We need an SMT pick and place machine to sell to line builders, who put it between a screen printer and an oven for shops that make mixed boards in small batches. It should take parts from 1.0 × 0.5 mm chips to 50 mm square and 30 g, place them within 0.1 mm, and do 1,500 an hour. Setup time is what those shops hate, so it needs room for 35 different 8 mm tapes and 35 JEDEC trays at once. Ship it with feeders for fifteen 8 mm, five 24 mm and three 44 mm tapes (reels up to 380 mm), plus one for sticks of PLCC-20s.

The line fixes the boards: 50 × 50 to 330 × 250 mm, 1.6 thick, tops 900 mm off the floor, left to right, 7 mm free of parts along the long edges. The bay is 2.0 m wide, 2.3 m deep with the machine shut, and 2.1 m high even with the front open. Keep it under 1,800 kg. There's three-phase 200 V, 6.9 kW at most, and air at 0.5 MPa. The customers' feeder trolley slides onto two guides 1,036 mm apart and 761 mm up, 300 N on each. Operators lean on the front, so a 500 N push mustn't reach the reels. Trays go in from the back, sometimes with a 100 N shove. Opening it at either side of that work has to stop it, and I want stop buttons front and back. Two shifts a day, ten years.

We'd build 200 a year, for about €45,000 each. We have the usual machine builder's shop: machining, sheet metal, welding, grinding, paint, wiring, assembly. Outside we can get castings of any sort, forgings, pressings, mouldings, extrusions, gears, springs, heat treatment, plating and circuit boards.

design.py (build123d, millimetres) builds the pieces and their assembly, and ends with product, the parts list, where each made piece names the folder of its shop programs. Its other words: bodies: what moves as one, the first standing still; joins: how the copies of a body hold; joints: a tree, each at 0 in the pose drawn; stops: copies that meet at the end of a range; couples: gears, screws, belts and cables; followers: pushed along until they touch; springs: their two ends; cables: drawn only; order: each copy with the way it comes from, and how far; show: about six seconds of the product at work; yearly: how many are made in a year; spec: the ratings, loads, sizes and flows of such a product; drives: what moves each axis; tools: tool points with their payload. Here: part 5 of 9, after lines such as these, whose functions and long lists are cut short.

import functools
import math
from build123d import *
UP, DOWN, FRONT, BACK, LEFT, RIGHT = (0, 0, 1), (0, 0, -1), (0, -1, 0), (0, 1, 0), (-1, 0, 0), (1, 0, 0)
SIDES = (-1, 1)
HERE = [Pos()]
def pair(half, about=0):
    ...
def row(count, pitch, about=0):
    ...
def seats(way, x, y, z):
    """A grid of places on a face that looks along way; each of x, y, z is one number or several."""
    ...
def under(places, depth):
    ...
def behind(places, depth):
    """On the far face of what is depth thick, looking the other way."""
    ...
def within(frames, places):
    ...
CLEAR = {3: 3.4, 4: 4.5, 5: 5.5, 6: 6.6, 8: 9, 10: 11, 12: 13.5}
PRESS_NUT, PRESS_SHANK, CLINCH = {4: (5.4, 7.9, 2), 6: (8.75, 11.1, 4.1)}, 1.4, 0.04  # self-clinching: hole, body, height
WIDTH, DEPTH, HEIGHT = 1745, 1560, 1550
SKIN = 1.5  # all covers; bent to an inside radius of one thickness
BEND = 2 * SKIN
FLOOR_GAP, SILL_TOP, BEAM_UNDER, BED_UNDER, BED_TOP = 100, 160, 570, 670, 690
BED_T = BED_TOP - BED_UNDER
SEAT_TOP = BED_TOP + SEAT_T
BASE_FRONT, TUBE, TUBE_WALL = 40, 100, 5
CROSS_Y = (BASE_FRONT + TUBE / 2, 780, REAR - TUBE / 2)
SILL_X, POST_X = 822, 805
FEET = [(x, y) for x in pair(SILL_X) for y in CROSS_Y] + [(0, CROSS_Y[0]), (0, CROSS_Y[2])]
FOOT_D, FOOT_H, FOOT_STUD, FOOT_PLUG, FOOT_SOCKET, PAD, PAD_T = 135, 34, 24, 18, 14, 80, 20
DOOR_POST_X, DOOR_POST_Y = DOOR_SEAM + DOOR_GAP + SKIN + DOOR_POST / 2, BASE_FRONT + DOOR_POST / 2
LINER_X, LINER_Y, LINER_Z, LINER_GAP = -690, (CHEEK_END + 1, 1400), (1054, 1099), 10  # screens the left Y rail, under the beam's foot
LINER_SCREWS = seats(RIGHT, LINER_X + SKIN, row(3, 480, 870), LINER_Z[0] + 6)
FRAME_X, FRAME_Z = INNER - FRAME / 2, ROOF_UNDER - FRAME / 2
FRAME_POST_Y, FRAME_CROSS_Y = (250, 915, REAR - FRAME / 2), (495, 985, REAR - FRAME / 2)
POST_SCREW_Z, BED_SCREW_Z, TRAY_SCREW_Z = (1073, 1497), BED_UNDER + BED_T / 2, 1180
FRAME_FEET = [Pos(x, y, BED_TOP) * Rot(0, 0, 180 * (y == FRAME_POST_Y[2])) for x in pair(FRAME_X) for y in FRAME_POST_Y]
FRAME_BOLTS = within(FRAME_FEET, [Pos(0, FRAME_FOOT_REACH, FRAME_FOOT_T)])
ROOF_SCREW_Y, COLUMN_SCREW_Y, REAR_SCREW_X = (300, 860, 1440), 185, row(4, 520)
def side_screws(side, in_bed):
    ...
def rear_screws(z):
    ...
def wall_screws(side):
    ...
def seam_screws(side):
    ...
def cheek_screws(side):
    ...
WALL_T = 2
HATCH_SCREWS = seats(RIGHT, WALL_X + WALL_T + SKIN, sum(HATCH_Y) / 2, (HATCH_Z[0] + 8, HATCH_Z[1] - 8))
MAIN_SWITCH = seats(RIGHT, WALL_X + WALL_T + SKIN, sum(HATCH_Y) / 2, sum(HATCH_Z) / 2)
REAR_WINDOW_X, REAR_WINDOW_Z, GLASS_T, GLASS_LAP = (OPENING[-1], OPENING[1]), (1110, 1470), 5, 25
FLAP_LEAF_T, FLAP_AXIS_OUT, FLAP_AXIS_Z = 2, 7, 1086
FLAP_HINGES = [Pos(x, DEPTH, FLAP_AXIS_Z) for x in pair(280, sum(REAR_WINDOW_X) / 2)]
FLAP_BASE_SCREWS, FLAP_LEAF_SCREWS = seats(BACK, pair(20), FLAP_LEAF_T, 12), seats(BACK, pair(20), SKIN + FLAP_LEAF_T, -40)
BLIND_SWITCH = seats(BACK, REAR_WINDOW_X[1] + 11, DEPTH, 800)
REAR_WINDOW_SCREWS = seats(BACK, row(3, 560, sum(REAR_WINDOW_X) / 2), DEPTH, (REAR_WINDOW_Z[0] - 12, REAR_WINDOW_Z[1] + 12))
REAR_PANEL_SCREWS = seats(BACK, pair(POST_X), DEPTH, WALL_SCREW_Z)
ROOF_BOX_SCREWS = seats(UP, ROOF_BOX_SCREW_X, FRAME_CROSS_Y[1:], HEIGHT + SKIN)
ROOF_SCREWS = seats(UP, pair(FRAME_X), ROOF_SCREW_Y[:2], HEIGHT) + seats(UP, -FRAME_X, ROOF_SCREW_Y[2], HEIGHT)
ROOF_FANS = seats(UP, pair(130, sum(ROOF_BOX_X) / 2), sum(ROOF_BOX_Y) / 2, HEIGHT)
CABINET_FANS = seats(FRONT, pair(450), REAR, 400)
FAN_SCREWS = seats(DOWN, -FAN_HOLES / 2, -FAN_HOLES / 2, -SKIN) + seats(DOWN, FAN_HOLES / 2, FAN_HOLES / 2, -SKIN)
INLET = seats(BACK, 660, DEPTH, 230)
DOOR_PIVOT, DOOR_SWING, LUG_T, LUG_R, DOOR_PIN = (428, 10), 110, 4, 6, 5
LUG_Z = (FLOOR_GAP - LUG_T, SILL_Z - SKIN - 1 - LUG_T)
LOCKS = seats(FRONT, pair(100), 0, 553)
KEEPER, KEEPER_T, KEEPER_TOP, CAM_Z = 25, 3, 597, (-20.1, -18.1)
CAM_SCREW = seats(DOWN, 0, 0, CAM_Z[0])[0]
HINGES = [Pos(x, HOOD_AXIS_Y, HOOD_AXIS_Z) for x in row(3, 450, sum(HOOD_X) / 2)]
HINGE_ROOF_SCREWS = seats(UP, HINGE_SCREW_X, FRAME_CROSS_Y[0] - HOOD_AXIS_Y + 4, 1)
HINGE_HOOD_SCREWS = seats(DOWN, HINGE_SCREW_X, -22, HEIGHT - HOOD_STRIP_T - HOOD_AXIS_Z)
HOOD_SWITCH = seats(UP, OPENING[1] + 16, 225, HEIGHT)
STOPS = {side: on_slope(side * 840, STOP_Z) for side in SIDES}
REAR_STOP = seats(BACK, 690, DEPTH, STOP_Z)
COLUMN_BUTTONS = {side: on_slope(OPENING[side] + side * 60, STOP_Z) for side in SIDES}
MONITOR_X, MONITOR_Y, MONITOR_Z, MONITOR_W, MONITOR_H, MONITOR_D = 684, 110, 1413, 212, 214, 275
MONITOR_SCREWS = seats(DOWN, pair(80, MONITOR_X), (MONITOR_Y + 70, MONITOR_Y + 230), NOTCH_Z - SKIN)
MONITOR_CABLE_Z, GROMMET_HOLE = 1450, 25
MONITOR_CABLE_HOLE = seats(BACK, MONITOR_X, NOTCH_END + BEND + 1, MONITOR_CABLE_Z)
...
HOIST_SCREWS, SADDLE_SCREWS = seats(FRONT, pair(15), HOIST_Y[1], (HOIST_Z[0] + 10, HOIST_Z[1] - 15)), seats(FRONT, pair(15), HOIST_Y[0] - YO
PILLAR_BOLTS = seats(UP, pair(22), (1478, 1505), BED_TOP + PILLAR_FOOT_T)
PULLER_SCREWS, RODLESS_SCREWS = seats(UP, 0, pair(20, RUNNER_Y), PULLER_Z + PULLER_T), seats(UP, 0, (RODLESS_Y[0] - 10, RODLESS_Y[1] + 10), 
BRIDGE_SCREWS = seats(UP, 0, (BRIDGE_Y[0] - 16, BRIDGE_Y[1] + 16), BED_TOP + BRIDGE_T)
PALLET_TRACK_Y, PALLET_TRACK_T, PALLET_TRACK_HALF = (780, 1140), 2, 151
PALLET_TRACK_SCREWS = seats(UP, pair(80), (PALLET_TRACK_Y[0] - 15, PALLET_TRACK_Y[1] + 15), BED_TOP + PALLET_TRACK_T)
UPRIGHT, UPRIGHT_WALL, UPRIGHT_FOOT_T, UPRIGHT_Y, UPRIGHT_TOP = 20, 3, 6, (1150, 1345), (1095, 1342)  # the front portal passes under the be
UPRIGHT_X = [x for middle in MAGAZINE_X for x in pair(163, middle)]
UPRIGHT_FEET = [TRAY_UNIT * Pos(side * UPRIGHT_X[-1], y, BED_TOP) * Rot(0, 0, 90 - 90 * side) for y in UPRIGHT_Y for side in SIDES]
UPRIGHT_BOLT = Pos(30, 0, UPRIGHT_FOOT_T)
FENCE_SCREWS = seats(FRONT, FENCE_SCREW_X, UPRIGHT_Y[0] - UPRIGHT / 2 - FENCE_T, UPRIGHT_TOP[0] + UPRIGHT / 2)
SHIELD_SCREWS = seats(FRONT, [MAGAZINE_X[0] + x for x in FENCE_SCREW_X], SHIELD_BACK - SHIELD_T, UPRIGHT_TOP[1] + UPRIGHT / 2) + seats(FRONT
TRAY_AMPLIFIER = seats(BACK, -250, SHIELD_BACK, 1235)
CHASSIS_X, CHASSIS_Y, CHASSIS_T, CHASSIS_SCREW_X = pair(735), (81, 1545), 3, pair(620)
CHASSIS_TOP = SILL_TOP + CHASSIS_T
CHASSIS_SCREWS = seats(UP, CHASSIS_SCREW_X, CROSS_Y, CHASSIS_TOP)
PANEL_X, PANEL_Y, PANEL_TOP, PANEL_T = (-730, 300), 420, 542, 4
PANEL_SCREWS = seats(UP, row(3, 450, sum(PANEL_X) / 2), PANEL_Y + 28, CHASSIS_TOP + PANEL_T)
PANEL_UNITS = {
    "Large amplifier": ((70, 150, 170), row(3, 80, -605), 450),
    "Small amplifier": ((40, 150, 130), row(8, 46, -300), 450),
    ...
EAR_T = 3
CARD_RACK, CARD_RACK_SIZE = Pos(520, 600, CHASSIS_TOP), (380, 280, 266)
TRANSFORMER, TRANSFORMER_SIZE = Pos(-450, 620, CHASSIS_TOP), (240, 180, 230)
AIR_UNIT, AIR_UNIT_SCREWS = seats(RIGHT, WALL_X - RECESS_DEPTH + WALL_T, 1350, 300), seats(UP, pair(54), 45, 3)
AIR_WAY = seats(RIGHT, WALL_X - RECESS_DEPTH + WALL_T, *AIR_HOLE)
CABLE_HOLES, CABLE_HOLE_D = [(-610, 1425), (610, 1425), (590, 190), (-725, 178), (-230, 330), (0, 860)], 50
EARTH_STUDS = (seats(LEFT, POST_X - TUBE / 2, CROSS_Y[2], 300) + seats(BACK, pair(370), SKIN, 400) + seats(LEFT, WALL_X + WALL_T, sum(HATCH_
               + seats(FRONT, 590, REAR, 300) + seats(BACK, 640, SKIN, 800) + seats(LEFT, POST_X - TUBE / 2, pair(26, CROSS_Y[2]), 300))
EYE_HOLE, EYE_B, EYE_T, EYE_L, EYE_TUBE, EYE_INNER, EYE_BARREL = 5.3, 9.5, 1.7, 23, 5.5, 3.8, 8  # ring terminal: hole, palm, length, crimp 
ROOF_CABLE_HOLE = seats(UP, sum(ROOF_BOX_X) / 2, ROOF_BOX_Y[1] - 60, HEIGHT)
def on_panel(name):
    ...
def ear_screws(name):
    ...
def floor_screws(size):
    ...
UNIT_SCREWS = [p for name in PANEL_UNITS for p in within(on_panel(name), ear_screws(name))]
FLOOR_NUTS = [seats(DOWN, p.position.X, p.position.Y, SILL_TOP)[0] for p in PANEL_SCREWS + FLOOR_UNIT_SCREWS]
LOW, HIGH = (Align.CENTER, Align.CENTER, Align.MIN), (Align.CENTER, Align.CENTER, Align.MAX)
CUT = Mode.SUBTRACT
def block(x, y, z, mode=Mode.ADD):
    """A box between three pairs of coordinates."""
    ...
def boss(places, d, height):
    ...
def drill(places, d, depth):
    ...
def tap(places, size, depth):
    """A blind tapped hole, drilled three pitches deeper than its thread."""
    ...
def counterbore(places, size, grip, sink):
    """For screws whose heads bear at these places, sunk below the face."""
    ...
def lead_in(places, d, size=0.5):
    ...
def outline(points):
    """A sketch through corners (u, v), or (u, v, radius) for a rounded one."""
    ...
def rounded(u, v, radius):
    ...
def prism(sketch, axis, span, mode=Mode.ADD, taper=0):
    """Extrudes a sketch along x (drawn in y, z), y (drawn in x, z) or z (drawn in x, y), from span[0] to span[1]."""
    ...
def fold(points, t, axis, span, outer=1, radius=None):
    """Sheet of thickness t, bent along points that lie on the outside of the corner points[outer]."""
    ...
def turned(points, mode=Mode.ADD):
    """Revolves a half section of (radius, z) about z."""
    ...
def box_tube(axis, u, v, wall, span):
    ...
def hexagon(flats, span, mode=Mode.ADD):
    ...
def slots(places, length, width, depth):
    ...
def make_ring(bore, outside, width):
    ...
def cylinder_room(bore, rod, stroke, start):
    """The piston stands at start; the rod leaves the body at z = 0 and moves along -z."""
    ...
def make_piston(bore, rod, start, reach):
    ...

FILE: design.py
def make_plunger_rod():
    reach = PLUNGER_Z - STRIKER_TOP - PLUNGER_GAP
    with BuildPart() as rod:
        add(make_piston(12, 6, 46, reach))
        turned([(0, -reach), (PLUNGER_FOOT_D / 2, -reach), (PLUNGER_FOOT_D / 2, 2 - reach), (3, 4 - reach), (0, 4 - reach)])  # hardened foot
    return rod.part


def make_standoff():
    with BuildPart() as standoff:
        hexagon(5.5, (0, STANDOFF))
        boss([Pos(0, 0, -3)], 3, 3)
        drill([Pos(0, 0, STANDOFF)], 3, 5)
    return standoff.part


def make_head_board():
    with BuildPart() as board:
        prism(rounded(pair(HEAD_BOARD_SIZE[0] / 2), pair(HEAD_BOARD_SIZE[1] / 2), 3), "z", (0, PCB_T))
        drill(under(HEAD_BOARD_HOLES, -PCB_T), 3.2, PCB_T)
    return board.part


def make_head_cover():
    (low, high), (knee, brow), front, half = HEAD_COVER_Z, HEAD_COVER_KNEES, HEAD_COVER_FRONT, HEAD_COVER_HALF
    with BuildPart() as cover:
        fold([(front + 10, low), (front, knee), (front, brow), (front + 18, high)], SKIN, "x", pair(half - BEND))
        fold([(-half, front + 30), (-half, front), (half, front), (half, front + 30)], SKIN, "z", (knee + 3, brow - 3))
        for x in (-half, half - SKIN):
            prism(outline([(front + 10 + BEND, low), (0, low, 8), (0, high, 8), (front + 18 + BEND, high), (front + 4 + BEND, brow + 1), (front + 4 + BEND, knee - 1)]), "x", (x, x + SKIN))
        drill(HEAD_COVER_SCREWS, CLEAR[4], SKIN)
        drill(seats(RIGHT, half, -100, 1225), 34, SKIN)  # hand hole
    return cover.part


# ---------------------------------------------------------------- Pieces: conveyor

def make_conveyor_rail():
    """y = 0 is the face that guides the board."""
    with BuildPart() as rail:
        block(pair(SECTION_HALF), (-WEB_T, 0), RAIL_Z)
        prism(rounded(pair(PULLEY_X - 20), (BELT_TOP - BELT_T - 7, BELT_TOP - BELT_T), 2), "y", (0, BELT_W + 0.5))  # carries the belt
        drill([DRIVE_PULLEY], 12.5, WEB_T)
        counterbore(within([DRIVE_PULLEY], BELT_MOTOR_SCREWS), 3, WEB_T - 3.5, 3.5)
        slots([IDLER], 11, 5.5, WEB_T)  # the idler slides here to tension the belt
        drill(RAIL_SCREWS, CLEAR[5], WEB_T)
        drill(under(STOPPER_SCREWS, 40) + BOARD_SENSOR_HOLES + under(CLAMP_SCREWS, 20), 4, WEB_T)
        block(pair(CLAMP_HALF + 2), (-WEB_T, 0), (CLAMP_NOTCH_Z, RAIL_Z[1]), CUT)
        for side in SIDES:
            end, crest, tip = (side * (SECTION_HALF - n * LIP_RUN) for n in range(3))
            top = BELT_TOP - BELT_T
            edge = top - LIP_DROP
            prism(outline([(end, 0), (end - side * FLARE[0], 0), (end, -FLARE[1])]), "z", (top, RAIL_Z[1]), CUT)
            prism(outline([(tip, top), (crest, top), (end, edge), (end, edge - LIP_RUN), (crest, edge - LIP_RUN), (tip, edge)]), "y", (0, BELT_W + 0.5))
    return rail.part


def make_clamp_bar():
    back, top = CLAMP.position.Y - 8, CLAMP_BAR_Z + CLAMP_T
    with BuildPart() as bar:
        block(pair(CLAMP_HALF), (back, CLAMP_LIP), (CLAMP_BAR_Z, top))
        block(pair(CLAMP_HALF), (BOARD_PLAY, CLAMP_LIP), (BOARD_Z + CLAMP_OPEN, top))
        drill(CLAMP_BAR_SCREWS, CLEAR[4], CLAMP_T)
    return bar.part


def make_clamp_body():
    with BuildPart() as body:
        block(pair(28), pair(10), (0, 40))
        drill([Pos(0, 0, 21)], 16.1, CLAMP_STROKE + 6)
        drill([Pos(0, 0, 40)], 8.06, 20)
        drill(seats(UP, pair(15), 0, 40), 6.06, 36)
        drill([CLAMP.inverse() * p for p in CLAMP_SCREWS], CLEAR[4], 20)
    return body.part


def make_clamp_ram():
    top = CLAMP_BAR_Z - CLAMP.position.Z
    with BuildPart() as ram:
        block(pair(26), pair(9), (top - 6, top))
        boss([Pos(0, 0, 15)], 16, 6)
        boss([Pos(0, 0, 21)], 8, top - 24)
        boss(seats(UP, pair(15), 0, 10), 6, top - 13)
        drill([CLAMP.inverse() * p for p in under(CLAMP_BAR_SCREWS, CLAMP_T)], 4, 6)
    return ram.part


def make_conveyor_bar():
    with BuildPart() as bar:
        block(pair(BAR_LENGTH / 2), pair(BAR_T / 2), BAR_Z)
        drill(within([Pos(x, BAR_T / 2) for x in SECTION_X], RAIL_SCREWS), 5, BAR_T)
        drill(within([Pos(x, ANGLE_T - BAR_T / 2) for x in CONVEYOR_X], BAR_STAND_SCREWS), 6, BAR_T)
        drill(seats(UP, [x + dx for x in CONVEYOR_X for dx in BAR_SLIDER_X], 0, BAR_Z[1]), CLEAR[5], BAR_Z[1] - BAR_Z[0])
    return bar.part


def make_conveyor_stand(side):
    """A length of angle; side -1 is the front one."""
    top = BAR_Z[1] if side < 0 else BAR_Z[0]
    with BuildPart() as stand:
        prism(outline([(0, SEAT_TOP), (side * ANGLE_FOOT, SEAT_TOP), (side * ANGLE_FOOT, SEAT_TOP + ANGLE_T), (side * ANGLE_T, SEAT_TOP + ANGLE_T), (side * ANGLE_T, top), (0, top)]), "x", pair(STAND_HALF))
        drill(stand_bolts(side), CLEAR[8], ANGLE_T)
        drill(shaft_screw(side), CLEAR[6], ANGLE_T)
        if side < 0:
            seat = seats(BACK, LEAD_SCREW_X, 0, WIDTH_AXIS_Z)
            drill(seat, TAIL_SEAT, TAIL_BEARING[2])
            drill(seat, 13, ANGLE_T)
            lead_in(seat, TAIL_SEAT, 0.3)
            drill(BAR_STAND_SCREWS, CLEAR[6], ANGLE_T)
        else:
            drill(seats(BACK, LEAD_SCREW_X, ANGLE_T, WIDTH_AXIS_Z), STEPPER["pilot"], ANGLE_T)
            drill(within([WIDTH_MOTOR], under(motor_screws(STEPPER), STEPPER["flange"])), 4, ANGLE_T)
            drill(WIDTH_SENSOR, 8.2, ANGLE_T)
    return stand.part


def make_slider():
    with BuildPart() as slider:
        block(pair(52), (0, SLIDER_T), (WIDTH_AXIS_Z - 23, BAR_Z[0]))
        bush = seats(FRONT, SHAFT_X, 0, WIDTH_AXIS_Z)
        drill(bush, BUSH_SEAT, BUSH[2])
        drill(bush, 20, SLIDER_T)
        lead_in(bush, BUSH_SEAT)
        drill(seats(FRONT, LEAD_SCREW_X, 0, WIDTH_AXIS_Z), 16.1, SLIDER_T)
        tap(within([WIDTH_NUT], under(WIDTH_NUT_SCREWS, 5)), 3, 9)
        tap(seats(UP, BAR_SLIDER_X, REAR_BAR_Y - SLIDER_Y, BAR_Z[0]) + WIDTH_FLAG, 5, 12)
    return slider.part


def make_guide_shaft():
    length = SHAFT_Y[1] - SHAFT_Y[0]
    with BuildPart() as shaft:
        boss(HERE, SHAFT_D - 0.02, length)
        drill([Pos(0, 0, length), *seats(DOWN, 0, 0, 0)], 6, 16)
    return shaft.part


def make_collar():
    with BuildPart() as collar:
        add(make_ring(SHAFT_D, 28, COLLAR_T))
        drill(COLLAR_SCREW, 6, 14)
    return collar.part


def make_lead_screw():
    tail = SHAFT_Y[1] - SHAFT_Y[0] + ANGLE_T
    with BuildPart() as screw:
        turned([(0, -28), (5, -28), (5, tail - 1), (3.5, tail - 1), (3.5, tail), (TAIL_JOURNAL / 2, tail), (TAIL_JOURNAL / 2, tail + 6.5), (2.2, tail + 7), (0, tail + 7)])
    return screw.part


def make_belt_motor():
    with BuildPart() as motor:
        turned([(3.03, 2), (6, 2), (6, 0), (18.5, 0), (18.5, -26), (17.5, -26), (17.5, -84), (0, -84), (0, -20), (3.03, -20)])
        drill(under(BELT_MOTOR_SCREWS, -3.5), 3, 7)
    return motor.part


def make_belt_pulley(hub):
    with BuildPart() as pulley:
        r, rim = PULLEY_R, BELT_W + 1
        turned([(3, 0.3), (r, 0.3), (r, rim), (r + 0.8, rim), (r + 0.8, rim + 1), *[(7, rim + 1), (7, 13), (3, 13)] * hub, *[(3, rim + 1)] * (not hub)])
        if hub:
            drill(seats(RIGHT, 7, 0, 9.5), 3, 7)
    return pulley.part


def make_idler_stud():
    with BuildPart() as stud:
        turned([(0, -15), (2.5, -15), (2.5, 0), (4.5, 0), (4.5, 0.25), (2.97, 0.25), (2.97, BELT_W + 2.05), (5, BELT_W + 2.05), (5, BELT_W + 4), (0, BELT_W + 4)])
    return stud.part


def make_board_sensor():
    with BuildPart() as sensor:
        block(pair(7), pair(12), (0, 20))
        drill([Pos(0, 0, 20)], CLEAR[4], 20)
    return sensor.part


def make_stopper_body():
    with BuildPart() as body:
        block(pair(17), (-12, 28), (0, 40))
        cylinder_room(12, 6, STOPPER_STROKE, 22)
        drill([STOPPER.inverse() * p for p in STOPPER_SCREWS], CLEAR[4], 40)
    return body.part


def make_lift_body():
    with BuildPart() as body:
        block(pair(56), pair(24), (0, LIFT_TOP - 12))
        block(pair(76), pair(14), (0, 10))
        drill([Pos(0, 0, 16 + LIFT_STROKE)], 32.1, LIFT_STROKE + 6)
        drill(seats(UP, (-40, 0, 40), 0, LIFT_TOP), 16.06, LIFT_TOP - 10)
        drill(LIFT_BOLTS, CLEAR[6], 10)
    return body.part


def make_lift_ram():
    with BuildPart() as ram:
        block(pair(54), pair(22), (LIFT_TOP - 10, LIFT_TOP))
        boss(seats(UP, (-40, 0, 40), 0, 11), 16, LIFT_TOP - 12)
        boss([Pos(0, 0, 10)], 32, 6)
        drill(under(LIFT_TABLE_SCREWS, LIFT_TABLE_T), 5, 10)
    return ram.part


def make_support_table():
    top = LIFT_TOP + LIFT_TABLE_T
    with BuildPart() as table:
        prism(rounded(pair(LIFT_TABLE[0]), pair(LIFT_TABLE[1]), 8), "z", (LIFT_TOP, top))
        drill(seats(UP, PIN_GRID_X, PIN_GRID_Y, top), PIN_SPIGOT + 0.05, LIFT_TABLE_T)
        drill(LIFT_TABLE_SCREWS, CLEAR[5], LIFT_TABLE_T)
    return table.part


def make_support_pin():
    h, r = PIN_HEIGHT, PIN_SPIGOT / 2
    with BuildPart() as pin:
        turned([(0, -10), (r - 0.5, -10), (r, -9.5), (r, 0), (4, 0), (4, h - 12), (1.5, h), (0, h)])
    return pin.part


def make_work_board():
    with BuildPart() as board:
        block(pair(BOARD_SIZE[0] / 2), pair(BOARD_SIZE[1] / 2), (0, PCB_T))
    return board.part


# ---------------------------------------------------------------- Pieces: part camera and nozzle rack

def make_camera_foot():
    with BuildPart() as foot:
        prism(rounded(pair(70), pair(CAMERA_TUBE / 2 + 4), 6), "z", (0, CAMERA_FOOT_T))
        drill(CAMERA_BOLTS, CLEAR[6], CAMERA_FOOT_T)
        counterbore(PART_CAMERA_SCREWS, 3, CAMERA_FOOT_T - 3.2, 3.2)
    return foot.part


def make_camera_tube():
    with BuildPart() as tube:
        box_tube("z", pair(CAMERA_TUBE / 2), pair(CAMERA_TUBE / 2), 3, (0, CAMERA_TUBE_H))
        drill(CAMERA_CABLE_HOLE, GROMMET_HOLE, 3)
    return tube.part


def make_light_deck():
    with BuildPart() as deck:
        prism(rounded(pair(CAMERA_TUBE / 2), pair(CAMERA_TUBE / 2), 4.5), "z", (-DECK_T, 0))
        Hole(33)
        drill(LIGHT_HOLES, 3, DECK_T)
    return deck.part


def make_light_board():
    with BuildPart() as board:
        prism(rounded(pair(LIGHT_SIZE / 2), pair(LIGHT_SIZE / 2), 3), "z", (0, PCB_T))
        Hole(LIGHT_WINDOW / 2)
        drill(under(LIGHT_HOLES, -PCB_T), 3.2, PCB_T)
    return board.part


def make_part_camera():
    with BuildPart() as camera:
        block(pair(22), pair(22), (0, 60))
        boss([Pos(0, 0, 60)], 36, 60)
        drill([Pos(0, 0, 120)], 28, 6)
        drill(seats(DOWN, pair(14), 0, 0), 3, 7)
    return camera.part


def make_nozzle_rack():
    with BuildPart() as rack:
        fold([(-40, 0), (0, 0), (0, RACK_TOP - RACK_T), (98, RACK_TOP - RACK_T)], RACK_T, "x", pair(RACK_HALF))
        drill(RACK_SCREWS, CLEAR[5], RACK_T)
        with BuildSketch(*RACK_POCKETS):
            Circle(NECK_D / 2 + 0.15)
            Rectangle(NECK_FLATS + 0.2, 2 * NECK_D, mode=Mode.INTERSECT)
        extrude(amount=-RACK_T, mode=CUT)
        drill(SHUTTER_GUIDES + under(SHUTTER_CYLINDER_SCREWS, 4), 3, RACK_T)
        add(REJECT_BOX * extrude(rounded(pair(22.3), pair(18.3), 6), RACK_T, DOWN, mode=Mode.PRIVATE), mode=CUT)
    return rack.part


def make_shutter():
    low = RACK_TOP + SHUTTER_GAP
    with BuildPart() as shutter:
        fold([(SHUTTER_X[0], low), (SHUTTER_X[1], low), (SHUTTER_X[1], low + 13)], SHUTTER_T, "y", SHUTTER_Y)
        pockets, guides = (under(places, -SHUTTER_GAP - SHUTTER_T) for places in (RACK_POCKETS, SHUTTER_GUIDES))
        for places, width in ((pockets, CONE_D + 1), (guides, SMALL_PIVOT_D + 0.2)):
            slots(within(places, [Pos(SHUTTER_STROKE / 2)]), SHUTTER_STROKE + width, width, SHUTTER_T)
        drill(within(pockets, [Pos(SHUTTER_STROKE)]), NOZZLE_COLLAR_D + 1, SHUTTER_T)
        drill(under([SHUTTER_CYLINDER], 4), CLEAR[3], SHUTTER_T)
    return shutter.part


def make_shutter_cylinder():
    with BuildPart() as body:
        block(pair(7), (-10, 7), (0, 32))
        block(pair(14), (-10, -6), (10, 22))
        cylinder_room(10, 5, SHUTTER_STROKE, 20)
        drill([SHUTTER_CYLINDER.inverse() * p for p in SHUTTER_CYLINDER_SCREWS], CLEAR[3], 4)
    return body.part


def make_shutter_rod():
    with BuildPart() as rod:
        add(make_piston(10, 5, 20, 4))
        drill(seats(DOWN, 0, 0, -4), 3, 6)
    return rod.part


def make_reject_box():
    with BuildPart() as box:
        prism(rounded(pair(22), pair(18), 6), "z", (-20, 0))
        prism(rounded(pair(25), pair(21), 9), "z", (0, 2))
        prism(rounded(pair(20), pair(16), 4), "z", (-18, 2), CUT)
    return box.part


# ---------------------------------------------------------------- Pieces: electrics and air

def make_chassis():
    with BuildPart() as chassis:
        block(CHASSIS_X, CHASSIS_Y, (SILL_TOP, CHASSIS_TOP))
        drill(CHASSIS_SCREWS, CLEAR[5], CHASSIS_T)
        drill(FLOOR_NUTS, PRESS_NUT[6][0], CHASSIS_T)
    return chassis.part


def make_unit_panel():
    with BuildPart() as panel:
        fold([(PANEL_Y, PANEL_TOP), (PANEL_Y, CHASSIS_TOP), (PANEL_Y + 45, CHASSIS_TOP)], PANEL_T, "x", PANEL_X)
        drill(PANEL_SCREWS, CLEAR[6], PANEL_T)
        drill(under(UNIT_SCREWS, EAR_T), 4, PANEL_T)
    return panel.part


def make_panel_unit(name):
    w, h, d = PANEL_UNITS[name][0]
    with BuildPart() as unit:
        block(pair(w / 2), pair(h / 2), (0, d - 10))
        block(pair(min(w / 2, 12)), pair(h / 2 + 14), (0, EAR_T))
        for y in pair(h / 4):  # plug-in terminals
            block(pair(0.35 * w), pair(h / 6, y), (d - 10, d))
        drill(ear_screws(name), CLEAR[4], EAR_T)
    return unit.part


def make_card_rack():
    w, d, h = CARD_RACK_SIZE
    with BuildPart() as rack:
        block(pair(w / 2), pair(d / 2), (0, h))
        block(pair(w / 2 + 20), pair(d / 2), (0, EAR_T))
        for x in row(9, 40):  # the cards' front plates
            block(pair(19, x), (-d / 2 - 3, -d / 2), (12, h - 12))
        drill(floor_screws(CARD_RACK_SIZE), CLEAR[6], EAR_T)
    return rack.part


def make_transformer():
    w, d, h = TRANSFORMER_SIZE
    with BuildPart() as transformer:
        block(pair(w / 2), pair(d / 4), (0, h))
        block(pair(w / 2 + 20), pair(d / 2), (0, EAR_T))
        for x in row(3, w / 3):
            prism(rounded(pair(w / 6 - 2, x), pair(d / 2 - 10), 20), "z", (40, h - 40))
        drill(floor_screws(TRANSFORMER_SIZE), CLEAR[6], EAR_T)
    return transformer.part


def make_air_unit():
    with BuildPart() as unit:
        block(pair(60), (-10, 55), (0, 3))
        block(pair(60), (-18, 22), (3, 58))
        for x in pair(30):
            boss(seats(FRONT, x, -18, 32), 42, 85)  # bowls
        boss(seats(BACK, 30, 22, 32), 34, 40)  # knob
        boss([Pos(30, 2, 58)], 40, 14)  # gauge
        block((-45, -15), (22, 62), (15, 48))  # the dump valve's coil
        drill(AIR_UNIT_SCREWS, CLEAR[4], 3)
    return unit.part


def make_cable_bush():
    """Its slit diaphragm closes round the leads, so that nothing falls on the drives below."""
    r = CABLE_HOLE_D / 2
    with BuildPart() as bush:
        turned([(r - 2, -BED_T, 1), (r - 0.1, -BED_T), (r - 0.1, 0), (r + 4.5, 0), (r + 4.5, 2), (r, 2), (r, 12, 1.5), (0, 12), (0, 11), (r - 2, 11)])
        with Locations(*[Pos(0, 0, 12) * Rot(0, 0, angle) for angle in range(0, 180, 45)]):
            Box(2 * r - 8, 0.3, 1, align=HIGH, mode=CUT)
    return bush.part


def make_earth_stud():
    with BuildPart() as stud:
        turned([(0, 0), (3.25, 0), (3.25, 1), (2.5, 1), (2.5, 9.5), (2, 10), (0, 10)])
    return stud.part


def make_earth_lug():
    end = EYE_L - EYE_B / 2
    with BuildPart() as lug:
        with BuildSketch():
            Circle(EYE_B / 2)
            with Locations((EYE_B / 4, 0)):
                Rectangle(EYE_B / 2 + 0.2, EYE_B)
            Circle(EYE_HOLE / 2, mode=Mode.SUBTRACT)
        extrude(amount=EYE_T)
        with BuildSketch(Plane.YZ.offset(EYE_B / 2)):  # the flat palm opens into the tube
            with Locations((0, EYE_T / 2)):
                RectangleRounded(EYE_B, EYE_T, 0.2 * EYE_T)
        with BuildSketch(Plane.YZ.offset(end - EYE_BARREL)):
            with Locations((0, EYE_TUBE / 2)):
                RectangleRounded(EYE_TUBE, EYE_TUBE, EYE_TUBE / 2 - 0.02)  # as good as round
        loft()
        with BuildSketch(Plane.YZ.offset(end - EYE_BARREL)):
            with Locations((0, EYE_TUBE / 2)):
                Circle(EYE_TUBE / 2)
        extrude(amount=EYE_BARREL)
        with BuildSketch(Plane.YZ.offset(end)):
            with Locations((0, EYE_TUBE / 2)):
                Circle(EYE_INNER / 2)
        extrude(amount=-EYE_BARREL, mode=Mode.SUBTRACT)
        with Locations((end - EYE_BARREL + 1.3, 0, EYE_TUBE)):
            Cylinder(0.8, EYE_TUBE, mode=Mode.SUBTRACT)  # to see that the wire is home
    return lug.part


# ---------------------------------------------------------------- Where the copies stand

PLACES = {
    # base
    "Side sill": [Pos(x, 0, FLOOR_GAP) for x in pair(SILL_X)],
    "Cross sill": [Pos(0, y, FLOOR_GAP) for y in CROSS_Y],
    "Post": [Pos(x, y, SILL_TOP) for x in pair(POST_X) for y in CROSS_Y],
    "Side beam": [Pos(x, 0, BEAM_UNDER) for x in pair(POST_X)],
    "Cross beam": [Pos(0, y, BEAM_UNDER) for y in CROSS_Y],
    "Door post": [Pos(side * DOOR_POST_X, DOOR_POST_Y, SILL_TOP) * Rot(0, 0, 90 - 90 * side) for side in SIDES],
    "Bed": HERE,
    "Riser pad": [Pos(x, y) * Rot(0, 0, 180 * (side < 0)) for side, x in Y_RAIL_X.items() for y in RISER_BOLT_Y],
    "Table pad": [Pos(x) for x in STAND_X],
    "Conveyor pad": within(FRONT_STANDS, [Rot(0, 0, 180)]) + REAR_STANDS,

    "Foot pad": [Pos(x, y, FLOOR_GAP - PAD_T) for x, y in FEET],
    "Foot": [Pos(x, y) for x, y in FEET],
    "Foot stud": [Pos(x, y, FOOT_H - FOOT_SOCKET) for x, y in FEET],
    # upper frame and covers
    "Frame foot": FRAME_FEET,
    "Frame post": [Pos(side * FRAME_X, y, BED_TOP) * Rot(0, 0, 90 - 90 * side) for side in SIDES for y in FRAME_POST_Y],
    "Frame rail": [Pos(x, 0, FRAME_Z) for x in pair(FRAME_X)],
    "Frame tie": [Pos(0, y, FRAME_Z) for y in FRAME_CROSS_Y],
    "Left front panel": HERE,
    "Right front panel": HERE,
    "Left column face": HERE,
    "Right column face": HERE,
    "Left cheek": HERE,
    "Right cheek": HERE,
    "Liner": HERE,
    "Liner spacer": under(LINER_SCREWS, SKIN + LINER_GAP),
    "Monitor tray": HERE,
    "Left door": HERE,
    "Right door": HERE,
    "Lower door lug": [Pos(side * DOOR_PIVOT[0], DOOR_PIVOT[1], LUG_Z[0] + LUG_T / 2) * Rot(0, 90 - 90 * side, 0) for side in SIDES],
    "Upper door lug": [Pos(side * DOOR_PIVOT[0], DOOR_PIVOT[1], LUG_Z[1] + LUG_T / 2) * Rot(0, 90 - 90 * side, 0) for side in SIDES],
    "Door keeper": [Pos(0, BASE_FRONT - KEEPER, KEEPER_TOP) * Rot(0, 180, 0)],
    "Lock barrel": LOCKS,
    "Lock plug": LOCKS,
    "Lock cam": LOCKS,
    "Lock nut": under(LOCKS, SKIN),
    "Left side cover": HERE,
    "Right side cover": HERE,
    "Left side wall": HERE,
    "Right side wall": HERE,
    "Air recess": HERE,
    "Hatch": HERE,
    "Hatch nut": behind(HATCH_SCREWS, SKIN + WALL_T),
    "Main switch": MAIN_SWITCH,
    "Main switch nut": under(MAIN_SWITCH, SKIN),
    "Roof": HERE,
    "Grommet": ROOF_CABLE_HOLE + MONITOR_CABLE_HOLE,
    "Roof box": HERE,
    "Rear cover": HERE,
    "Rear window": HERE,
    "Rear blind": HERE,
    "Flap hinge base": FLAP_HINGES,
    "Flap hinge leaf": FLAP_HINGES,
    "Blind switch": under(BLIND_SWITCH, 0.5),
    "Blind magnet": under(BLIND_SWITCH, -4),
    "Rear panel": HERE,
    "Mains inlet": INLET,
    "Inlet nut": under(INLET, SKIN),
    "Fan": ROOF_FANS + CABINET_FANS,
    "Hood": HERE,
    "Hood strip": HERE,
    "Hinge base": HINGES,
    "Hinge leaf": HINGES,
    "Hood switch": HOOD_SWITCH,
    "Hood switch nut": [nut for switch in (HOOD_SWITCH, BLIND_SWITCH) for nut in under(switch, SKIN) + under(switch, SKIN + 4)],
    "Hood magnet": under(HOOD_SWITCH, -GLASS_T),
    # console and controls
    "Console face": HERE,
    "Console cheek": [Pos(CONSOLE_X[0]), Pos(CONSOLE_X[1] - CONSOLE_T)],
    "Console strap": STRAPS,
    "Display": [DISPLAY],
    "Display glass": [DISPLAY],
    "Button plate": [BUTTON_PLATE],
    "Red button": [BUTTONS[0], BUTTONS[3]],
    "White button": [BUTTONS[1]],
    "Green button": [BUTTONS[2]],
    "Column button": list(COLUMN_BUTTONS.values()),
    "Button nut": under(BUTTONS, 1 + CONSOLE_T) + under([*COLUMN_BUTTONS.values(), *TOWER], SKIN),
    "Keyboard": [KEYPAD_FACE],
    "Disk drive": DRIVES_AT,
    "Stop button body": [*STOPS.values(), *REAR_STOP],
    "Stop button head": [*STOPS.values(), *REAR_STOP],
    "Stop button nut": under([*STOPS.values(), *REAR_STOP], SKIN),
    "Monitor": [Pos(MONITOR_X, MONITOR_Y, MONITOR_Z)],
    "Monitor screen": [Pos(MONITOR_X, MONITOR_Y, MONITOR_Z)],
    "Signal tower": TOWER,
    "Green lamp": under(TOWER, -TOWER_LAMP_Z),
    "Amber lamp": under(TOWER, -TOWER_LAMP_Z - LAMP_H),
    "Red lamp": under(TOWER, -TOWER_LAMP_Z - 2 * LAMP_H),
    # feeder table and guard rail
    "Feeder table": HERE,
    "Front table stand": [Pos(x) for x in STAND_X],
    "End fitting": FITTINGS,
    "Arm rail": [Pos(x) for x in STAND_X],
    "Arm plate": [Pos(x + side * (STAND_T + ARM_PLATE_T) / 2) for side, x in zip(SIDES, STAND_X)],
    "Arm roller": within(FITTINGS, under(ARM_PIN_PLACE, (ARM_ROLLER_W - ARM_PIN_LENGTH) / 2)),
    "Guard rail": [Pos(TABLE_X, 0, GUARD_Z)],
    "Guard strut": [Pos(STRUT_X, GUARD_Y, GUARD_Z)],
    "Strut tab": seats(FRONT, STRUT_X, TABLE_Y[0], GUARD_Z),
    "Waste chute": CHUTES,
    # feeders
    "Narrow feeder frame": frames("Narrow"),
    "Bow feeder frame": frames("Bow"),
    "Medium feeder frame": frames("Medium"),
    "Low medium feeder frame": frames("Low medium"),
    "Wide feeder frame": frames("Wide"),
    "Low wide feeder frame": frames("Low wide"),
    "Grip cheek": frames("Wide"),
    "Medium guide post": within([Pos(x) for x in FEEDERS[2]], on_face(*GUIDE_POSTS)),
    "Wide guide post": within([Pos(x) for x in FEEDERS[3]], on_face(*GUIDE_POSTS)) + within(frames("Wide"), on_face(*GRIP_POSTS)),
    "Clamp lever": LEVER_FEEDERS,
    "Clamp pivot": within(LEVER_FEEDERS, on_face(LATCH_AT)),
    "Red knob": within(LEVER_FEEDERS[:6], [Pos(0, HANDLE_Y, KNOB_Z)]),
    "Blue knob": within(LEVER_FEEDERS[6:9], [Pos(0, HANDLE_Y, KNOB_Z)]),
    "Grey knob": within(LEVER_FEEDERS[9:], [Pos(0, HANDLE_Y, KNOB_Z)]),
    "Lock rod": LOCK_RODS,
    "Lock knob": under(LOCK_RODS, LOCK_KNOB[2] - LOCK_ROD_LENGTH),
    "Diamond pin": within(ALL_FEEDERS, feeder_pins()[1:]),
    "Narrow tape nose": [Pos(x) for x in FEEDERS[1]],
    "Medium tape nose": [Pos(x) for x in FEEDERS[2]],
    "Wide tape nose": [Pos(x) for x in FEEDERS[3]],
    "Narrow tape cover": [Pos(x) * TAPE_COVER for x in FEEDERS[1]],
    "Medium tape cover": [Pos(x) * TAPE_COVER for x in FEEDERS[2]],
    "Wide tape cover": [Pos(x) * TAPE_COVER for x in FEEDERS[3]],
    "Stop pin": on_feeders(FEEDER_FACE, PAWL_STOP) + within(STICK, on_face(ROCKER_STOP)) + within(LEVER_FEEDERS, on_face(LATCH_STOP)),
    "Feeder pin": within(ALL_FEEDERS, feeder_pins()[:1]),
    "Sprocket": on_feeders(HUB_X, SPROCKET_AT),
    "Sprocket clutch": on_feeders(HUB_X, SPROCKET_AT),
    "Narrow tape wheel": on_feeders(WHEEL_X, SPROCKET_AT, [1]),
    "Medium tape wheel": on_feeders(WHEEL_X, SPROCKET_AT, [2]),
    "Wide tape wheel": on_feeders(WHEEL_X, SPROCKET_AT, [3]),
    "Feed lever": [Pos(x) for _, x in FEEDER_LIST],
    "Striker": on_feeders(LEVER_X + LEVER_T, STRIKER_AT),
    "Pawl": on_feeders(HUB_X, PAWL_AT),
    "Pawl pivot": on_feeders(LEVER_X + LEVER_T, PAWL_AT),
    "Spring post": on_feeders(FEEDER_FACE, SPRING_POST) + within(LEVER_FEEDERS, on_face(LATCH_POST)),
    "Feed spring": within(ALL_FEEDERS[:-1], [spring_place()]) + within(LEVER_FEEDERS, [LATCH_SPRING]),
    "Narrow spool": on_feeders(LEVER_X, SPOOL_AT, [1]),
    "Medium spool": on_feeders(LEVER_X, SPOOL_AT, [2]),
    "Wide spool": on_feeders(LEVER_X, SPOOL_AT, [3]),
    "Spool lid": [p for size in TAPE for p in on_feeders(SPOOL_END[size], SPOOL_AT, [size])],
    "Narrow axle": axles(1),
    "Medium axle": axles(2),
    "Wide axle": axles(3),
    "Long film belt": on_feeders(FILM_BELT_X - FILM_BELT_D / 2, SPROCKET_AT, [1]),
    "Short film belt": on_feeders(FILM_BELT_X - FILM_BELT_D / 2, SPROCKET_AT, [2, 3]),
    "Reel stud": on_feeders(FEEDER_FACE, REEL_AT),
    "Narrow reel pin": on_feeders(FEEDER_FACE, REEL_AT, [1]),
    "Medium reel pin": on_feeders(FEEDER_FACE, REEL_AT, [2]),
    "Wide reel pin": on_feeders(FEEDER_FACE, REEL_AT, [3]),
    "Small white reel": reels(1, (0, 1, 2, 12, 14)),
    "Small blue reel": reels(1, (3, 4, 5, 13)),
    "Small black reel": reels(1, range(6, 12)),
    "Black reel": reels(2, [0]),
    "Card reel": reels(2, (1, 2)),
    "Blue reel": reels(2, [3]),
    "Medium white reel": reels(2, [4]),
    "Wide white reel": reels(3, range(3)),
    "Medium tape coil": under(reels(2, [4]), -1.8),
    "Wide tape coil": under(reels(3, range(3)), -1.8),
    "Stick stand": STICK,
    "Stick chute": within(STICK, [STICK_CHUTE]),
    "Stick nose": STICK,
    "Lane cover": STICK,
    "End wall": STICK,
    "Escapement": [Pos(STICK_X, *ROCKER_AT)],
    "Escapement pivot": within(STICK, on_face(ROCKER_AT)),
    "Escapement spring": within(STICK, [ROCKER_SPRING]),
    "Stick clip": within(STICK, [CLIP]),
    "Clip screw": within(within(STICK, [CLIP]), CLIP_SCREW),
    "Stick": within(STICK, [STICK_CHUTE]),
    # tray unit
    "Upright foot": UPRIGHT_FEET,
    "Outer upright": [TRAY_UNIT * Pos(x, UPRIGHT_Y[0]) for x in UPRIGHT_X[::3]],
    "Inner upright": [TRAY_UNIT * Pos(x, UPRIGHT_Y[0]) for x in UPRIGHT_X[1:3]],
    "Tall upright": [TRAY_UNIT * Pos(x, UPRIGHT_Y[1]) for x in UPRIGHT_X[::3]],
    "Lintel": [TRAY_UNIT * Pos(0, y, z) for y, z in zip(UPRIGHT_Y, UPRIGHT_TOP)],
    "Portal tie": [TRAY_UNIT * Pos(x, 0, UPRIGHT_TOP[0]) for x in UPRIGHT_X[::3]],
    "Fence": MAGAZINES,
    "Shield": [TRAY_UNIT],
    "Tray amplifier": within([TRAY_UNIT], TRAY_AMPLIFIER),
    "Pallet track": MAGAZINES,
    "Track strip": within(MAGAZINES, [Pos(0, sum(PALLET_TRACK_Y) / 2, PALLET_Z) * Rot(0, 0, turn) for turn in (180, 0)]),
    "Bridge": [TRAY_UNIT],
    "Puller cylinder": [TRAY_UNIT],
    "Puller runner": [TRAY_UNIT],
    "Puller": [TRAY_UNIT],
    "Puller jaw": MAGAZINES,
    "Pillar foot": [TRAY_UNIT],
    "Pillar": [TRAY_UNIT],
    "Tray lift": [TRAY_UNIT],
    "Tray saddle": [TRAY_UNIT],
    "Yoke": [TRAY_UNIT],
    "Comb": within(MAGAZINES, COMBS),
    "Comb tie": MAGAZINES,
    "Pallet": within(MAGAZINES, seats(UP, 0, 0, LEVEL_Z)),
    "Gate rod": within(MAGAZINES, [GATE_ROD]),
    "Matrix tray": within(MAGAZINES, seats(UP, MATRIX_X, sum(PALLET_Y) / 2, PALLET_Z + PALLET_T)),
    # gantry
    "Left riser": [Pos(Y_RAIL_X[-1])],
    "Right riser": [Pos(Y_RAIL_X[1])],
    "Y rail": Y_RAILS,
    "Y block": within([BEAM], Y_BLOCKS),
    "Y screw": Y_DRIVES,
    "Y nut": NUTS[:2],
    "X screw": DRIVES[2:],
    "X nut": NUTS[2:],
    "Nut bracket": NUTS,
    "Motor housing": DRIVES,
    "Thrust bearing inner": within(DRIVES, [Pos(0, 0, -15), Pos(0, 0, -30)]),
    "Thrust bearing outer": within(DRIVES, [Pos(0, 0, -15), Pos(0, 0, -30)]),
    "Bearing cover": DRIVES,
    "Screw lock nut": within(DRIVES, seats(DOWN, 0, 0, -30)),
    "End support": SUPPORTS,
    "End bearing inner": SUPPORTS,
    "End bearing outer": SUPPORTS,
    "Circlip": under(SUPPORTS, -BIG_BEARING[2]),
    "Buffer": [p for drive, support in zip(DRIVES, SUPPORTS) for p in (drive * Pos(0, 0, COVER_T), support * Pos(0, 0, SUPPORT_Z[0] - BUFFER[2]))],
    "Home sensor": HOME_SENSORS + within(REAR_STANDS, under(WIDTH_SENSOR, -WIDTH_SENSOR_REACH)),
    "Home sensor nut": HOME_SENSORS,
    "Limit sensor": LIMIT_SENSORS,
    "Coupling": within(DRIVES, [BIG_COUPLING]),
    "Y motor": [Y_DRIVES[0] * BIG_MOTOR * Rot(0, 0, 180), Y_DRIVES[1] * BIG_MOTOR],
    "Y rotor": within(Y_DRIVES, [BIG_MOTOR]),
    "X motor": [DRIVES[2] * BIG_MOTOR],
    "X rotor": [DRIVES[2] * BIG_MOTOR],
    "Left beam foot": [BEAM],
    "Right beam foot": [BEAM],
    "Beam": [BEAM],
    "X rail": within([BEAM], X_RAILS),
    "X block": within([HEAD], X_BLOCKS),
    "Y chain tray": HERE,
    "X chain tray": [BEAM],
    "Chain mast": [BEAM],
    # head
    "Carriage": [HEAD],
    "Chain arm": [HEAD],
    "Board camera": [HEAD * BOARD_CAMERA],
    "Head plate": [HEAD],
    "Z rail": within(UNITS, [Z_RAIL]),
    "Z block": within(UNITS, Z_BLOCKS),
    "Z stop post": within(within(UNITS, [Z_RAIL]), Z_POSTS),
    "Z slide": UNITS,
    "Spindle": within(UNITS, [SPINDLE]),
    "Spindle bearing inner": within(UNITS, SPINDLE_BEARINGS),
    "Spindle bearing outer": within(UNITS, SPINDLE_BEARINGS),
    "Bearing spacer": within(UNITS, under([SPINDLE], -SMALL_BEARING[2])),
    "Bearing cap": within(UNITS, [SPINDLE]),
    "Spindle nut": within(UNITS, under([SPINDLE], -SPINDLE_STACK)),
    "Rotary joint stem": within(UNITS, under([SPINDLE], -SPINDLE_TOP)),
    "Rotary joint housing": [unit * SPINDLE * Pos(0, 0, SPINDLE_TOP) * Rot(0, 0, turn) for unit, turn in zip(UNITS, JOINT_TURN)],
    "Spline nut": within(UNITS, [SPLINE_NUT]),
    "Spline shaft": within(UNITS, [SPLINE]),
    "Spline clip": within(UNITS, under([NOZZLE_SPRING], CLIP_T)),
    "Nozzle holder": within(UNITS, [NOZZLE]),
    "Detent body": within(within(UNITS, [NOZZLE]), DETENTS),
    "Detent ball": within(within(UNITS, [NOZZLE]), DETENTS),
    "Nozzle": within(UNITS, [NOZZLE]),
    "Chip nozzle": SPARE_NOZZLES[3:],
    "Large nozzle": SPARE_NOZZLES[:3],
    "Nozzle spring": within(UNITS, [NOZZLE_SPRING]),
    "Theta motor": within(UNITS, [THETA_MOTOR]),
    "Theta rotor": within(UNITS, [THETA_MOTOR]),
    "Motor pulley": within(UNITS, [Pos(0, Z_SCREW_Y, PULLEY_Z)]),
    "Spindle pulley": within(UNITS, [Pos(0, SPINDLE_Y, PULLEY_Z)]),
    "Theta belt": within(UNITS, [Pos(0, 0, PULLEY_Z + PULLEY_HUB + 1)]),
    "Z screw": within(UNITS, [Z_SCREW]),
    "Z nut": within(UNITS, [Z_NUT]),
    "Bearing bar": [HEAD],
    "Motor bar": [HEAD],
    "Z bearing inner": within(UNITS, [Z_SCREW, *under([Z_SCREW], -SMALL_BEARING[2])]),
    "Z bearing outer": within(UNITS, [Z_SCREW, *under([Z_SCREW], -SMALL_BEARING[2])]),
    "Retainer": [HEAD],
    "Z lock nut": within(UNITS, under([Z_SCREW], -2 * SMALL_BEARING[2])),
    "Z sensor": within(UNITS, Z_SENSOR),
    "Z sensor nut": within(UNITS, behind(Z_SENSOR_HOLE, 0) + under(Z_SENSOR_HOLE, BEARING_BAR_Z[1] - BEARING_BAR_Z[0])),
    "Theta sensor": within(UNITS, THETA_SENSOR),
    "Theta sensor nut": within(UNITS, under(THETA_SENSOR_HOLE, SLIDE_BOSS)),
    "Z coupling": within(UNITS, [Z_COUPLING]),
    "Z motor": within(UNITS, [Z_MOTOR]),
    "Z rotor": within(UNITS, [Z_MOTOR]),
    "Valve plate": [HEAD],
    "Ejector": within([HEAD], EJECTORS),
    "Plunger cylinder": within([HEAD], PLUNGERS),
    "Plunger rod": within([HEAD], PLUNGERS),
    "Head board": under([HEAD * HEAD_BOARD], -STANDOFF),
    "Standoff": BOARD_POSTS,
    "Head cover": [HEAD],
    # conveyor
    "Front conveyor stand": FRONT_STANDS,
    "Rear conveyor stand": REAR_STANDS,
    "Guide shaft": within(FRONT_STANDS, seats(BACK, SHAFT_X, 0, WIDTH_AXIS_Z)),
    "Stop collar": COLLARS,
    "Slider": SLIDERS,
    "Ball bush": within(SLIDERS, seats(BACK, SHAFT_X, 0, WIDTH_AXIS_Z)),
    "Width motor": within(REAR_STANDS, [WIDTH_MOTOR]),
    "Lead screw": within(REAR_STANDS, [WIDTH_MOTOR]),
    "Lead nut": within(SLIDERS, [WIDTH_NUT]),
    "Sensor nut": LIMIT_SENSORS + within(REAR_STANDS, behind(WIDTH_SENSOR, 0) + under(WIDTH_SENSOR, ANGLE_T)),
    "Tail bearing inner": within(FRONT_STANDS, seats(FRONT, LEAD_SCREW_X, 0, WIDTH_AXIS_Z)),
    "Tail bearing outer": within(FRONT_STANDS, seats(FRONT, LEAD_SCREW_X, 0, WIDTH_AXIS_Z)),
    "Conveyor bar": [Pos(0, SHAFT_Y[0] + BAR_T / 2), Pos(0, REAR_BAR_Y) * Rot(0, 0, 180)],
    "Conveyor rail": RAILS,
    "Belt motor": within(RAILS, under([DRIVE_PULLEY], WEB_T)),
    "Belt motor shaft": within(RAILS, under([DRIVE_PULLEY], WEB_T)),
    "Drive pulley": within(RAILS, [DRIVE_PULLEY]),
    "Idler stud": within(RAILS, [IDLER]),
    "Idler": within(RAILS, [IDLER]),
    "Conveyor belt": within(RAILS, seats(BACK, 0, 0.5, PULLEY_AXIS_Z)),
    "Board sensor": BOARD_SENSORS,
    "Stopper cylinder": [FRONT_RAILS[1] * STOPPER],
    "Stopper rod": [FRONT_RAILS[1] * STOPPER],
    "Clamp cylinder": within(CLAMP_RAILS, [CLAMP]),
    "Clamp ram": within(CLAMP_RAILS, [CLAMP]),
    "Clamp bar": CLAMP_RAILS,
    "Lift cylinder": [LIFT],
    "Lift ram": [LIFT],
    "Support table": [LIFT],
    "Support pin": within([LIFT], SUPPORT_PINS),
    "Work board": [Pos(SECTION_X[0], (FRONT_RAIL_Y + REAR_RAIL_Y) / 2, BELT_TOP)],
    "Camera foot": [PART_CAMERA],
    "Camera tube": under([PART_CAMERA], -CAMERA_FOOT_T),
    "Camera grommet": within(under([PART_CAMERA], -CAMERA_FOOT_T), CAMERA_CABLE_HOLE),
    "Light deck": [LIGHT_DECK],
    "Light board": under([LIGHT_DECK], -STANDOFF),
    "Part camera": under([PART_CAMERA], -CAMERA_FOOT_T),
    "Nozzle rack": [RACK],
    "Shutter": [RACK],
    "Shutter spacer": within([RACK], SHUTTER_GUIDES),
    "Shutter guide": within([RACK], SHUTTER_GUIDES),
    "Shutter cylinder": [RACK * SHUTTER_CYLINDER],
    "Shutter rod": [RACK * SHUTTER_CYLINDER],
    "Reject box": [RACK * REJECT_BOX],
    # electrics and air
    "Chassis": HERE,
    "Unit panel": HERE,
    "Floor nut": FLOOR_NUTS,
    "Large amplifier": on_panel("Large amplifier"),
    "Small amplifier": on_panel("Small amplifier"),
    "Conveyor driver": on_panel("Conveyor driver"),
    "Safety relay": on_panel("Safety relay"),
    "Contactor": on_panel("Contactor"),
    "Small contactor": on_panel("Small contactor"),
    "Line filter": on_panel("Line filter"),
    "Breaker": on_panel("Breaker"),
    "Supply 24 V": on_panel("Supply 24 V"),
    "Supply 5 V": on_panel("Supply 5 V"),
    "Terminal strip": on_panel("Terminal strip"),
    "Fuse block": on_panel("Fuse block"),
    "Amplifier fuses": on_panel("Amplifier fuses"),
    "Card rack": [CARD_RACK],
    "Transformer": [TRANSFORMER],
    "Air unit": AIR_UNIT,
    "Air grommet": AIR_WAY,
    "Air unit nut": behind(within(AIR_UNIT, AIR_UNIT_SCREWS), 3 + WALL_T),

    "Cable bush": [Pos(x, y, BED_TOP) for x, y in CABLE_HOLES],
    "Earth stud": EARTH_STUDS,
    "Earth lug": within(EARTH_STUDS, [Pos(0, 0, 1) * Rot(0, 0, 90)]),
    "Earth washer": under(EARTH_STUDS, -1 - EYE_T),
}
FASTENERS = {
    "Foot nut": ("ISO4032 M24", [Pos(x, y, FLOOR_GAP - PAD_T) * Rot(180, 0, 0) for x, y in FEET]),
    "Frame bolt": ("ISO4762 M8x20", FRAME_BOLTS),
    "Column screw": ("ISO7380 M5x10", [p for side in SIDES for p in seam_screws(side) + cheek_screws(side) + seats(UP, side * FRAME_X, COLUMN_SCREW_Y, HEIGHT)]),
    "Liner screw": ("ISO7380 M5x20", LINER_SCREWS),
    "Door pin": ("ISO2338 5x8", seats(UP, pair(DOOR_PIVOT[0]), DOOR_PIVOT[1], LUG_Z)),
    "Lock cam screw": ("ISO7380 M5x10", within(LOCKS, [CAM_SCREW])),
    "Side cover screw": ("ISO7380 M5x10", [p for side in SIDES for p in side_screws(side, True) + side_screws(side, False)]),
    "Side wall screw": ("ISO7380 M5x10", wall_screws(-1) + wall_screws(1)),
    "Hatch screw": ("ISO7380 M4x6", HATCH_SCREWS),
    "Roof screw": ("ISO7380 M5x10", ROOF_SCREWS),
    "Roof box screw": ("ISO7380 M5x10", ROOF_BOX_SCREWS),
    "Rear window screw": ("ISO7380 M4x12", REAR_WINDOW_SCREWS),
    "Rear window nut": ("ISO4032 M4", behind(REAR_WINDOW_SCREWS, SKIN + GLASS_T)),
    "Flap base screw": ("ISO7380 M4x12", within(FLAP_HINGES, FLAP_BASE_SCREWS)),
    "Flap leaf screw": ("ISO7380 M4x8", within(FLAP_HINGES, FLAP_LEAF_SCREWS)),
    "Flap nut": ("ISO4032 M4", behind(within(FLAP_HINGES, FLAP_BASE_SCREWS), FLAP_LEAF_T + SKIN + GLASS_T) + behind(within(FLAP_HINGES, FLAP_LEAF_SCREWS), FLAP_LEAF_T + SKIN)),
    "Rear screw": ("ISO7380 M5x10", rear_screws((BED_SCREW_Z, FRAME_Z)) + REAR_PANEL_SCREWS),
    "Fan screw": ("ISO7380 M4x10", within(ROOF_FANS + CABINET_FANS, FAN_SCREWS)),
    "Hinge base screw": ("ISO7380 M5x20", within(HINGES, HINGE_ROOF_SCREWS)),
    "Hinge leaf screw": ("ISO7380 M4x12", within(HINGES, HINGE_HOOD_SCREWS)),
    "Console screw": ("ISO7380 M4x8", within(STRAPS, STRAP_SCREWS)),
    "Display screw": ("ISO7380 M3x6", within([DISPLAY], DISPLAY_SCREWS)),
    "Keyboard screw": ("ISO7380 M3x6", within([KEYPAD_FACE], KEYPAD_SCREWS)),
    "Disk drive screw": ("ISO7380 M3x6", within(DRIVES_AT, DRIVE_SCREWS)),
    "Monitor screw": ("ISO7380 M4x10", MONITOR_SCREWS),
    "Table bolt": ("ISO4762 M10x140", TABLE_BOLTS),
    "End fitting screw": ("ISO4762 M5x20", within(FITTINGS, FITTING_SCREWS + FITTING_STOPS)),
    "Arm pin": ("ISO2338 6x55", within(FITTINGS, ARM_PIN_PLACE)),
    "Arm rail screw": ("ISO4762 M5x20", within(PLACES["Arm rail"], ARM_RAIL_SCREWS)),
    "Arm plate screw": ("ISO7380 M5x12", [p for side, x in zip(SIDES, STAND_X) for p in arm_plate_screws(side, x)]),
    "Guard bolt": ("ISO4762 M6x35", GUARD_BOLTS),
    "Strut screw": ("ISO4762 M5x12", STRUT_SCREWS),
    "Chute screw": ("ISO7380 M5x10", within(CHUTES, CHUTE_SCREWS)),
    "Guide post screw": ("ISO7380 M4x8", behind(PLACES["Medium guide post"] + PLACES["Wide guide post"], FEEDER_T) + under(PLACES["Wide guide post"][-len(GRIP_POSTS):], -GUIDE_POST_LENGTH[3] - FEEDER_T)),
    "Tape cover screw": ("ISO7380 M3x4", within(within(ALL_FEEDERS[:-1], [TAPE_COVER]), TAPE_COVER_SCREWS)),
    "Pawl nut": ("ISO4035 M3", behind(on_feeders(LEVER_X, PAWL_AT), 0)),
    "Pivot nut": ("ISO4035 M3", behind(PLACES["Striker"], LEVER_T) + behind(PLACES["Escapement pivot"] + PLACES["Clamp pivot"], FEEDER_T) + behind(PLACES["Shutter guide"], RACK_T)),
    "Spring post nut": ("ISO4035 M3", behind(PLACES["Spring post"], FEEDER_T)),
    "Axle nut": ("ISO4035 M4", behind(on_feeders(FEEDER_FACE, SPROCKET_AT) + on_feeders(FEEDER_FACE, SPOOL_AT), FEEDER_T)),
    "Stick chute screw": ("ISO7380 M4x10", within(PLACES["Stick chute"], STICK_SCREWS)),
    "Lane screw": ("ISO7380 M3x20", within(STICK, LANE_SCREWS)),
    "End wall screw": ("ISO7380 M3x8", within(STICK, END_WALL_SCREWS)),
    "Upright bolt": ("ISO4762 M8x20", within(UPRIGHT_FEET, [UPRIGHT_BOLT])),
    "Fence screw": ("ISO7380 M4x8", within(MAGAZINES, FENCE_SCREWS) + within([TRAY_UNIT], SHIELD_SCREWS)),
    "Tray amplifier screw": ("ISO7380 M4x6", within(PLACES["Tray amplifier"], ear_screws("Small amplifier"))),
    "Track screw": ("ISO7380 M5x12", within(MAGAZINES, PALLET_TRACK_SCREWS) + within([TRAY_UNIT], BRIDGE_SCREWS + RODLESS_SCREWS)),
    "Puller screw": ("ISO7380 M4x10", within([TRAY_UNIT], PULLER_SCREWS)),
    "Pillar bolt": ("ISO4762 M8x20", within([TRAY_UNIT], PILLAR_BOLTS)),
    "Tray lift screw": ("ISO4762 M5x50", within([TRAY_UNIT], HOIST_SCREWS)),
    "Saddle screw": ("ISO4762 M6x20", within([TRAY_UNIT], SADDLE_SCREWS)),
    "Yoke screw": ("ISO4762 M4x16", within(MAGAZINES, YOKE_SCREWS)),
    "Comb tie screw": ("ISO7380 M4x10", within(MAGAZINES, TIE_SCREWS)),
    "Riser bolt": ("ISO4762 M12x50", RISER_BOLTS),
    "Riser dowel": ("ISO2338 16x40", under(RISER_DOWELS, BED_T)),
    "Y rail screw": ("ISO4762 M8x30", within(Y_RAILS, rail_screws(RAIL_30, Y_RAIL_LENGTH))),
    "Ball nut screw": ("ISO4762 M8x30", within(NUTS, NUT_SCREWS)),
    "Housing bolt": ("ISO4762 M8x30", within(DRIVES, HOUSING_BOLTS)),
    "Drive dowel": ("ISO2338 6x20", under([p for dowels in DRIVE_DOWELS for p in dowels], 10)),
    "Bearing cover screw": ("ISO4762 M5x16", within(DRIVES, COVER_SCREWS)),
    "End support bolt": ("ISO4762 M8x100", within(SUPPORTS, SUPPORT_BOLTS)),
    "Coupling screw": ("ISO4762 M5x16", within(PLACES["Coupling"], LARGE_COUPLING["screws"])),
    "Motor screw": ("ISO4762 M6x20", within(within(DRIVES, [BIG_MOTOR]), motor_screws(SERVO_80))),
